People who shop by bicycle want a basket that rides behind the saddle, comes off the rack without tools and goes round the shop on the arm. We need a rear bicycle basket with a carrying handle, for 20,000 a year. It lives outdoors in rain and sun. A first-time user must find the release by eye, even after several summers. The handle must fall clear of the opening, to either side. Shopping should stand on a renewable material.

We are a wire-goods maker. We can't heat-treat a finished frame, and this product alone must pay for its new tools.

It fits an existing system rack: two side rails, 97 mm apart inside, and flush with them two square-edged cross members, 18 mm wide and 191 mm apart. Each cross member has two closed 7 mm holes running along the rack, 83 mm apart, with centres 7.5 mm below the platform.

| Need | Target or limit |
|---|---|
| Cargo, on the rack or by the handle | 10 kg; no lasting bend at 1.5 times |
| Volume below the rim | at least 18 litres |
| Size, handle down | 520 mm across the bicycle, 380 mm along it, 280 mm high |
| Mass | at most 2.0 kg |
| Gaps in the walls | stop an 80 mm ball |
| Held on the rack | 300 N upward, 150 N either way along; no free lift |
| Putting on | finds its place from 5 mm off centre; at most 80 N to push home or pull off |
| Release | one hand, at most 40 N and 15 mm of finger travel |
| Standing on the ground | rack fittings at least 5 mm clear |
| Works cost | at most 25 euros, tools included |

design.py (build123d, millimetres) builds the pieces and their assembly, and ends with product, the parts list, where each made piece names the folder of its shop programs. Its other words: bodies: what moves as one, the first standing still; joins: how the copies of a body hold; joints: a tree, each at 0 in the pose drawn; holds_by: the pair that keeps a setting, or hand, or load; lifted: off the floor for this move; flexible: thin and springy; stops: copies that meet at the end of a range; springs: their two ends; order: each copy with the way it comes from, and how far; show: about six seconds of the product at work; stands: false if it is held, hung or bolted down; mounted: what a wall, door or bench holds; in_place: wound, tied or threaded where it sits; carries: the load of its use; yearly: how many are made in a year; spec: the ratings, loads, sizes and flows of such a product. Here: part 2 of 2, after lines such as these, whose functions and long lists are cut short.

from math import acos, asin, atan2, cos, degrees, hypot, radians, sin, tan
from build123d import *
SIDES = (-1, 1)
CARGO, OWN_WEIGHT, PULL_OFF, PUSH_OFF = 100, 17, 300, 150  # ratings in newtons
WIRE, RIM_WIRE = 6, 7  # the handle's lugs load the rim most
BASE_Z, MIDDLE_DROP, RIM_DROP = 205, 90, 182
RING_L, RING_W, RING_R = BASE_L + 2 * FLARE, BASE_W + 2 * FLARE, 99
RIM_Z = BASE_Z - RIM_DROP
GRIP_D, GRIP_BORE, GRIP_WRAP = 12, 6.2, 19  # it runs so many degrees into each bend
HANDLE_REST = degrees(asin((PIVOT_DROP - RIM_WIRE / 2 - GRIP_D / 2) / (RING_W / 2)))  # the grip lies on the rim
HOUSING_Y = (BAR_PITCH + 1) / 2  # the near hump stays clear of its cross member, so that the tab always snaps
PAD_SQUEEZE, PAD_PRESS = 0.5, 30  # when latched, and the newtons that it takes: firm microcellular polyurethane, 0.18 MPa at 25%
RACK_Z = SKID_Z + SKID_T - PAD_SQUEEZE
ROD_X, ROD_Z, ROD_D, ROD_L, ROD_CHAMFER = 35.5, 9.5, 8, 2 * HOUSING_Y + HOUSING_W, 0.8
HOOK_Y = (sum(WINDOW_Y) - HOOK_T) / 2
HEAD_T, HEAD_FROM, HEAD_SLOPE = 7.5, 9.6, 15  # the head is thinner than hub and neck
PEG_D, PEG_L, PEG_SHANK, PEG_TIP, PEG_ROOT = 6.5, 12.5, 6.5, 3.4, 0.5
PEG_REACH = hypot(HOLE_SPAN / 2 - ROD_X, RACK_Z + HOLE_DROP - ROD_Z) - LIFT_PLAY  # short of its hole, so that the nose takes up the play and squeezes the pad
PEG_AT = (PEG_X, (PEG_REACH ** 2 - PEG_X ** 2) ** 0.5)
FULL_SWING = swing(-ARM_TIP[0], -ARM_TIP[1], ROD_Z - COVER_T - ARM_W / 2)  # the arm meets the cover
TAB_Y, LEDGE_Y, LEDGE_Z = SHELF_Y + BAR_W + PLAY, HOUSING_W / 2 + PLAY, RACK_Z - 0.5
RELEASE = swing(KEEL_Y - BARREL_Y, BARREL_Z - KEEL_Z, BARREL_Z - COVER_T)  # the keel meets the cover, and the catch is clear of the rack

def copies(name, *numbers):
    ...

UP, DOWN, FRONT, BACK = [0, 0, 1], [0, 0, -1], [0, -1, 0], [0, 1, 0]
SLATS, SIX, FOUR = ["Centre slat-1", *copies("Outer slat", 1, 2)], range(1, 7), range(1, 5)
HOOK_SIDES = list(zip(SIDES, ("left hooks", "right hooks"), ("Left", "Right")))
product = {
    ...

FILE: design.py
    "show": [
        {"move": {"left hooks": FULL_SWING, "right hooks": FULL_SWING}, "seconds": 0.8},
        {"move": {"left hooks": 0, "right hooks": 0, "release": RELEASE}, "seconds": 0.8},
        {"move": {"release": 0}, "seconds": 0.5},
        {"move": {"handle": 90 + HANDLE_REST}, "seconds": 1.4},
        {"move": {"release": RELEASE}, "seconds": 0.7},
        {"move": {"release": 0}, "seconds": 0.5},
        {"move": {"handle": 0}, "seconds": 1.3},
    ],
    "carries": [{"on": SLATS, "newtons": CARGO, "way": UP}],  # upward, since the basket lies upside down
    "stands": False,

    "mounted": copies("Housing", 1, 2),
    "spec": {
        "size": [470, 340, 245],
        "grams": 1750,
        "work": [{"drive": "release", "by": "finger", "out": "release", "travel": RELEASE}],
        "loads": [
            {"on": "Handle-1", "newtons": CARGO + OWN_WEIGHT, "way": FRONT, "at": [0, -RING_W / 2, RIM_Z - (RIM_WIRE + GRIP_D) / 2]},
            {"on": "Release lever-1", "newtons": PUSH_OFF, "way": BACK, "at": [0, HOUSING_Y + TAB_Y, BASE_Z + RACK_Z + 1]},
            # A pull would turn a hook inward; the side of its hole holds the peg, so that the two forces together point away from the rod
            *[{"on": f"{hand} hook-{n}", "newtons": round((PULL_OFF / 4 + PAD_PRESS) * PEG_REACH / PEG_AT[1]), "way": [s * PEG_AT[0], 0, PEG_AT[1]],
               "at": [s * (ROD_X + PEG_AT[0]), t * HOUSING_Y + HOOK_Y + HEAD_T + PEG_L / 2, BASE_Z + ROD_Z + PEG_AT[1]]}
              for s, _, hand in HOOK_SIDES for t, n in zip(SIDES, (1, 2))],
        ],
    },
}
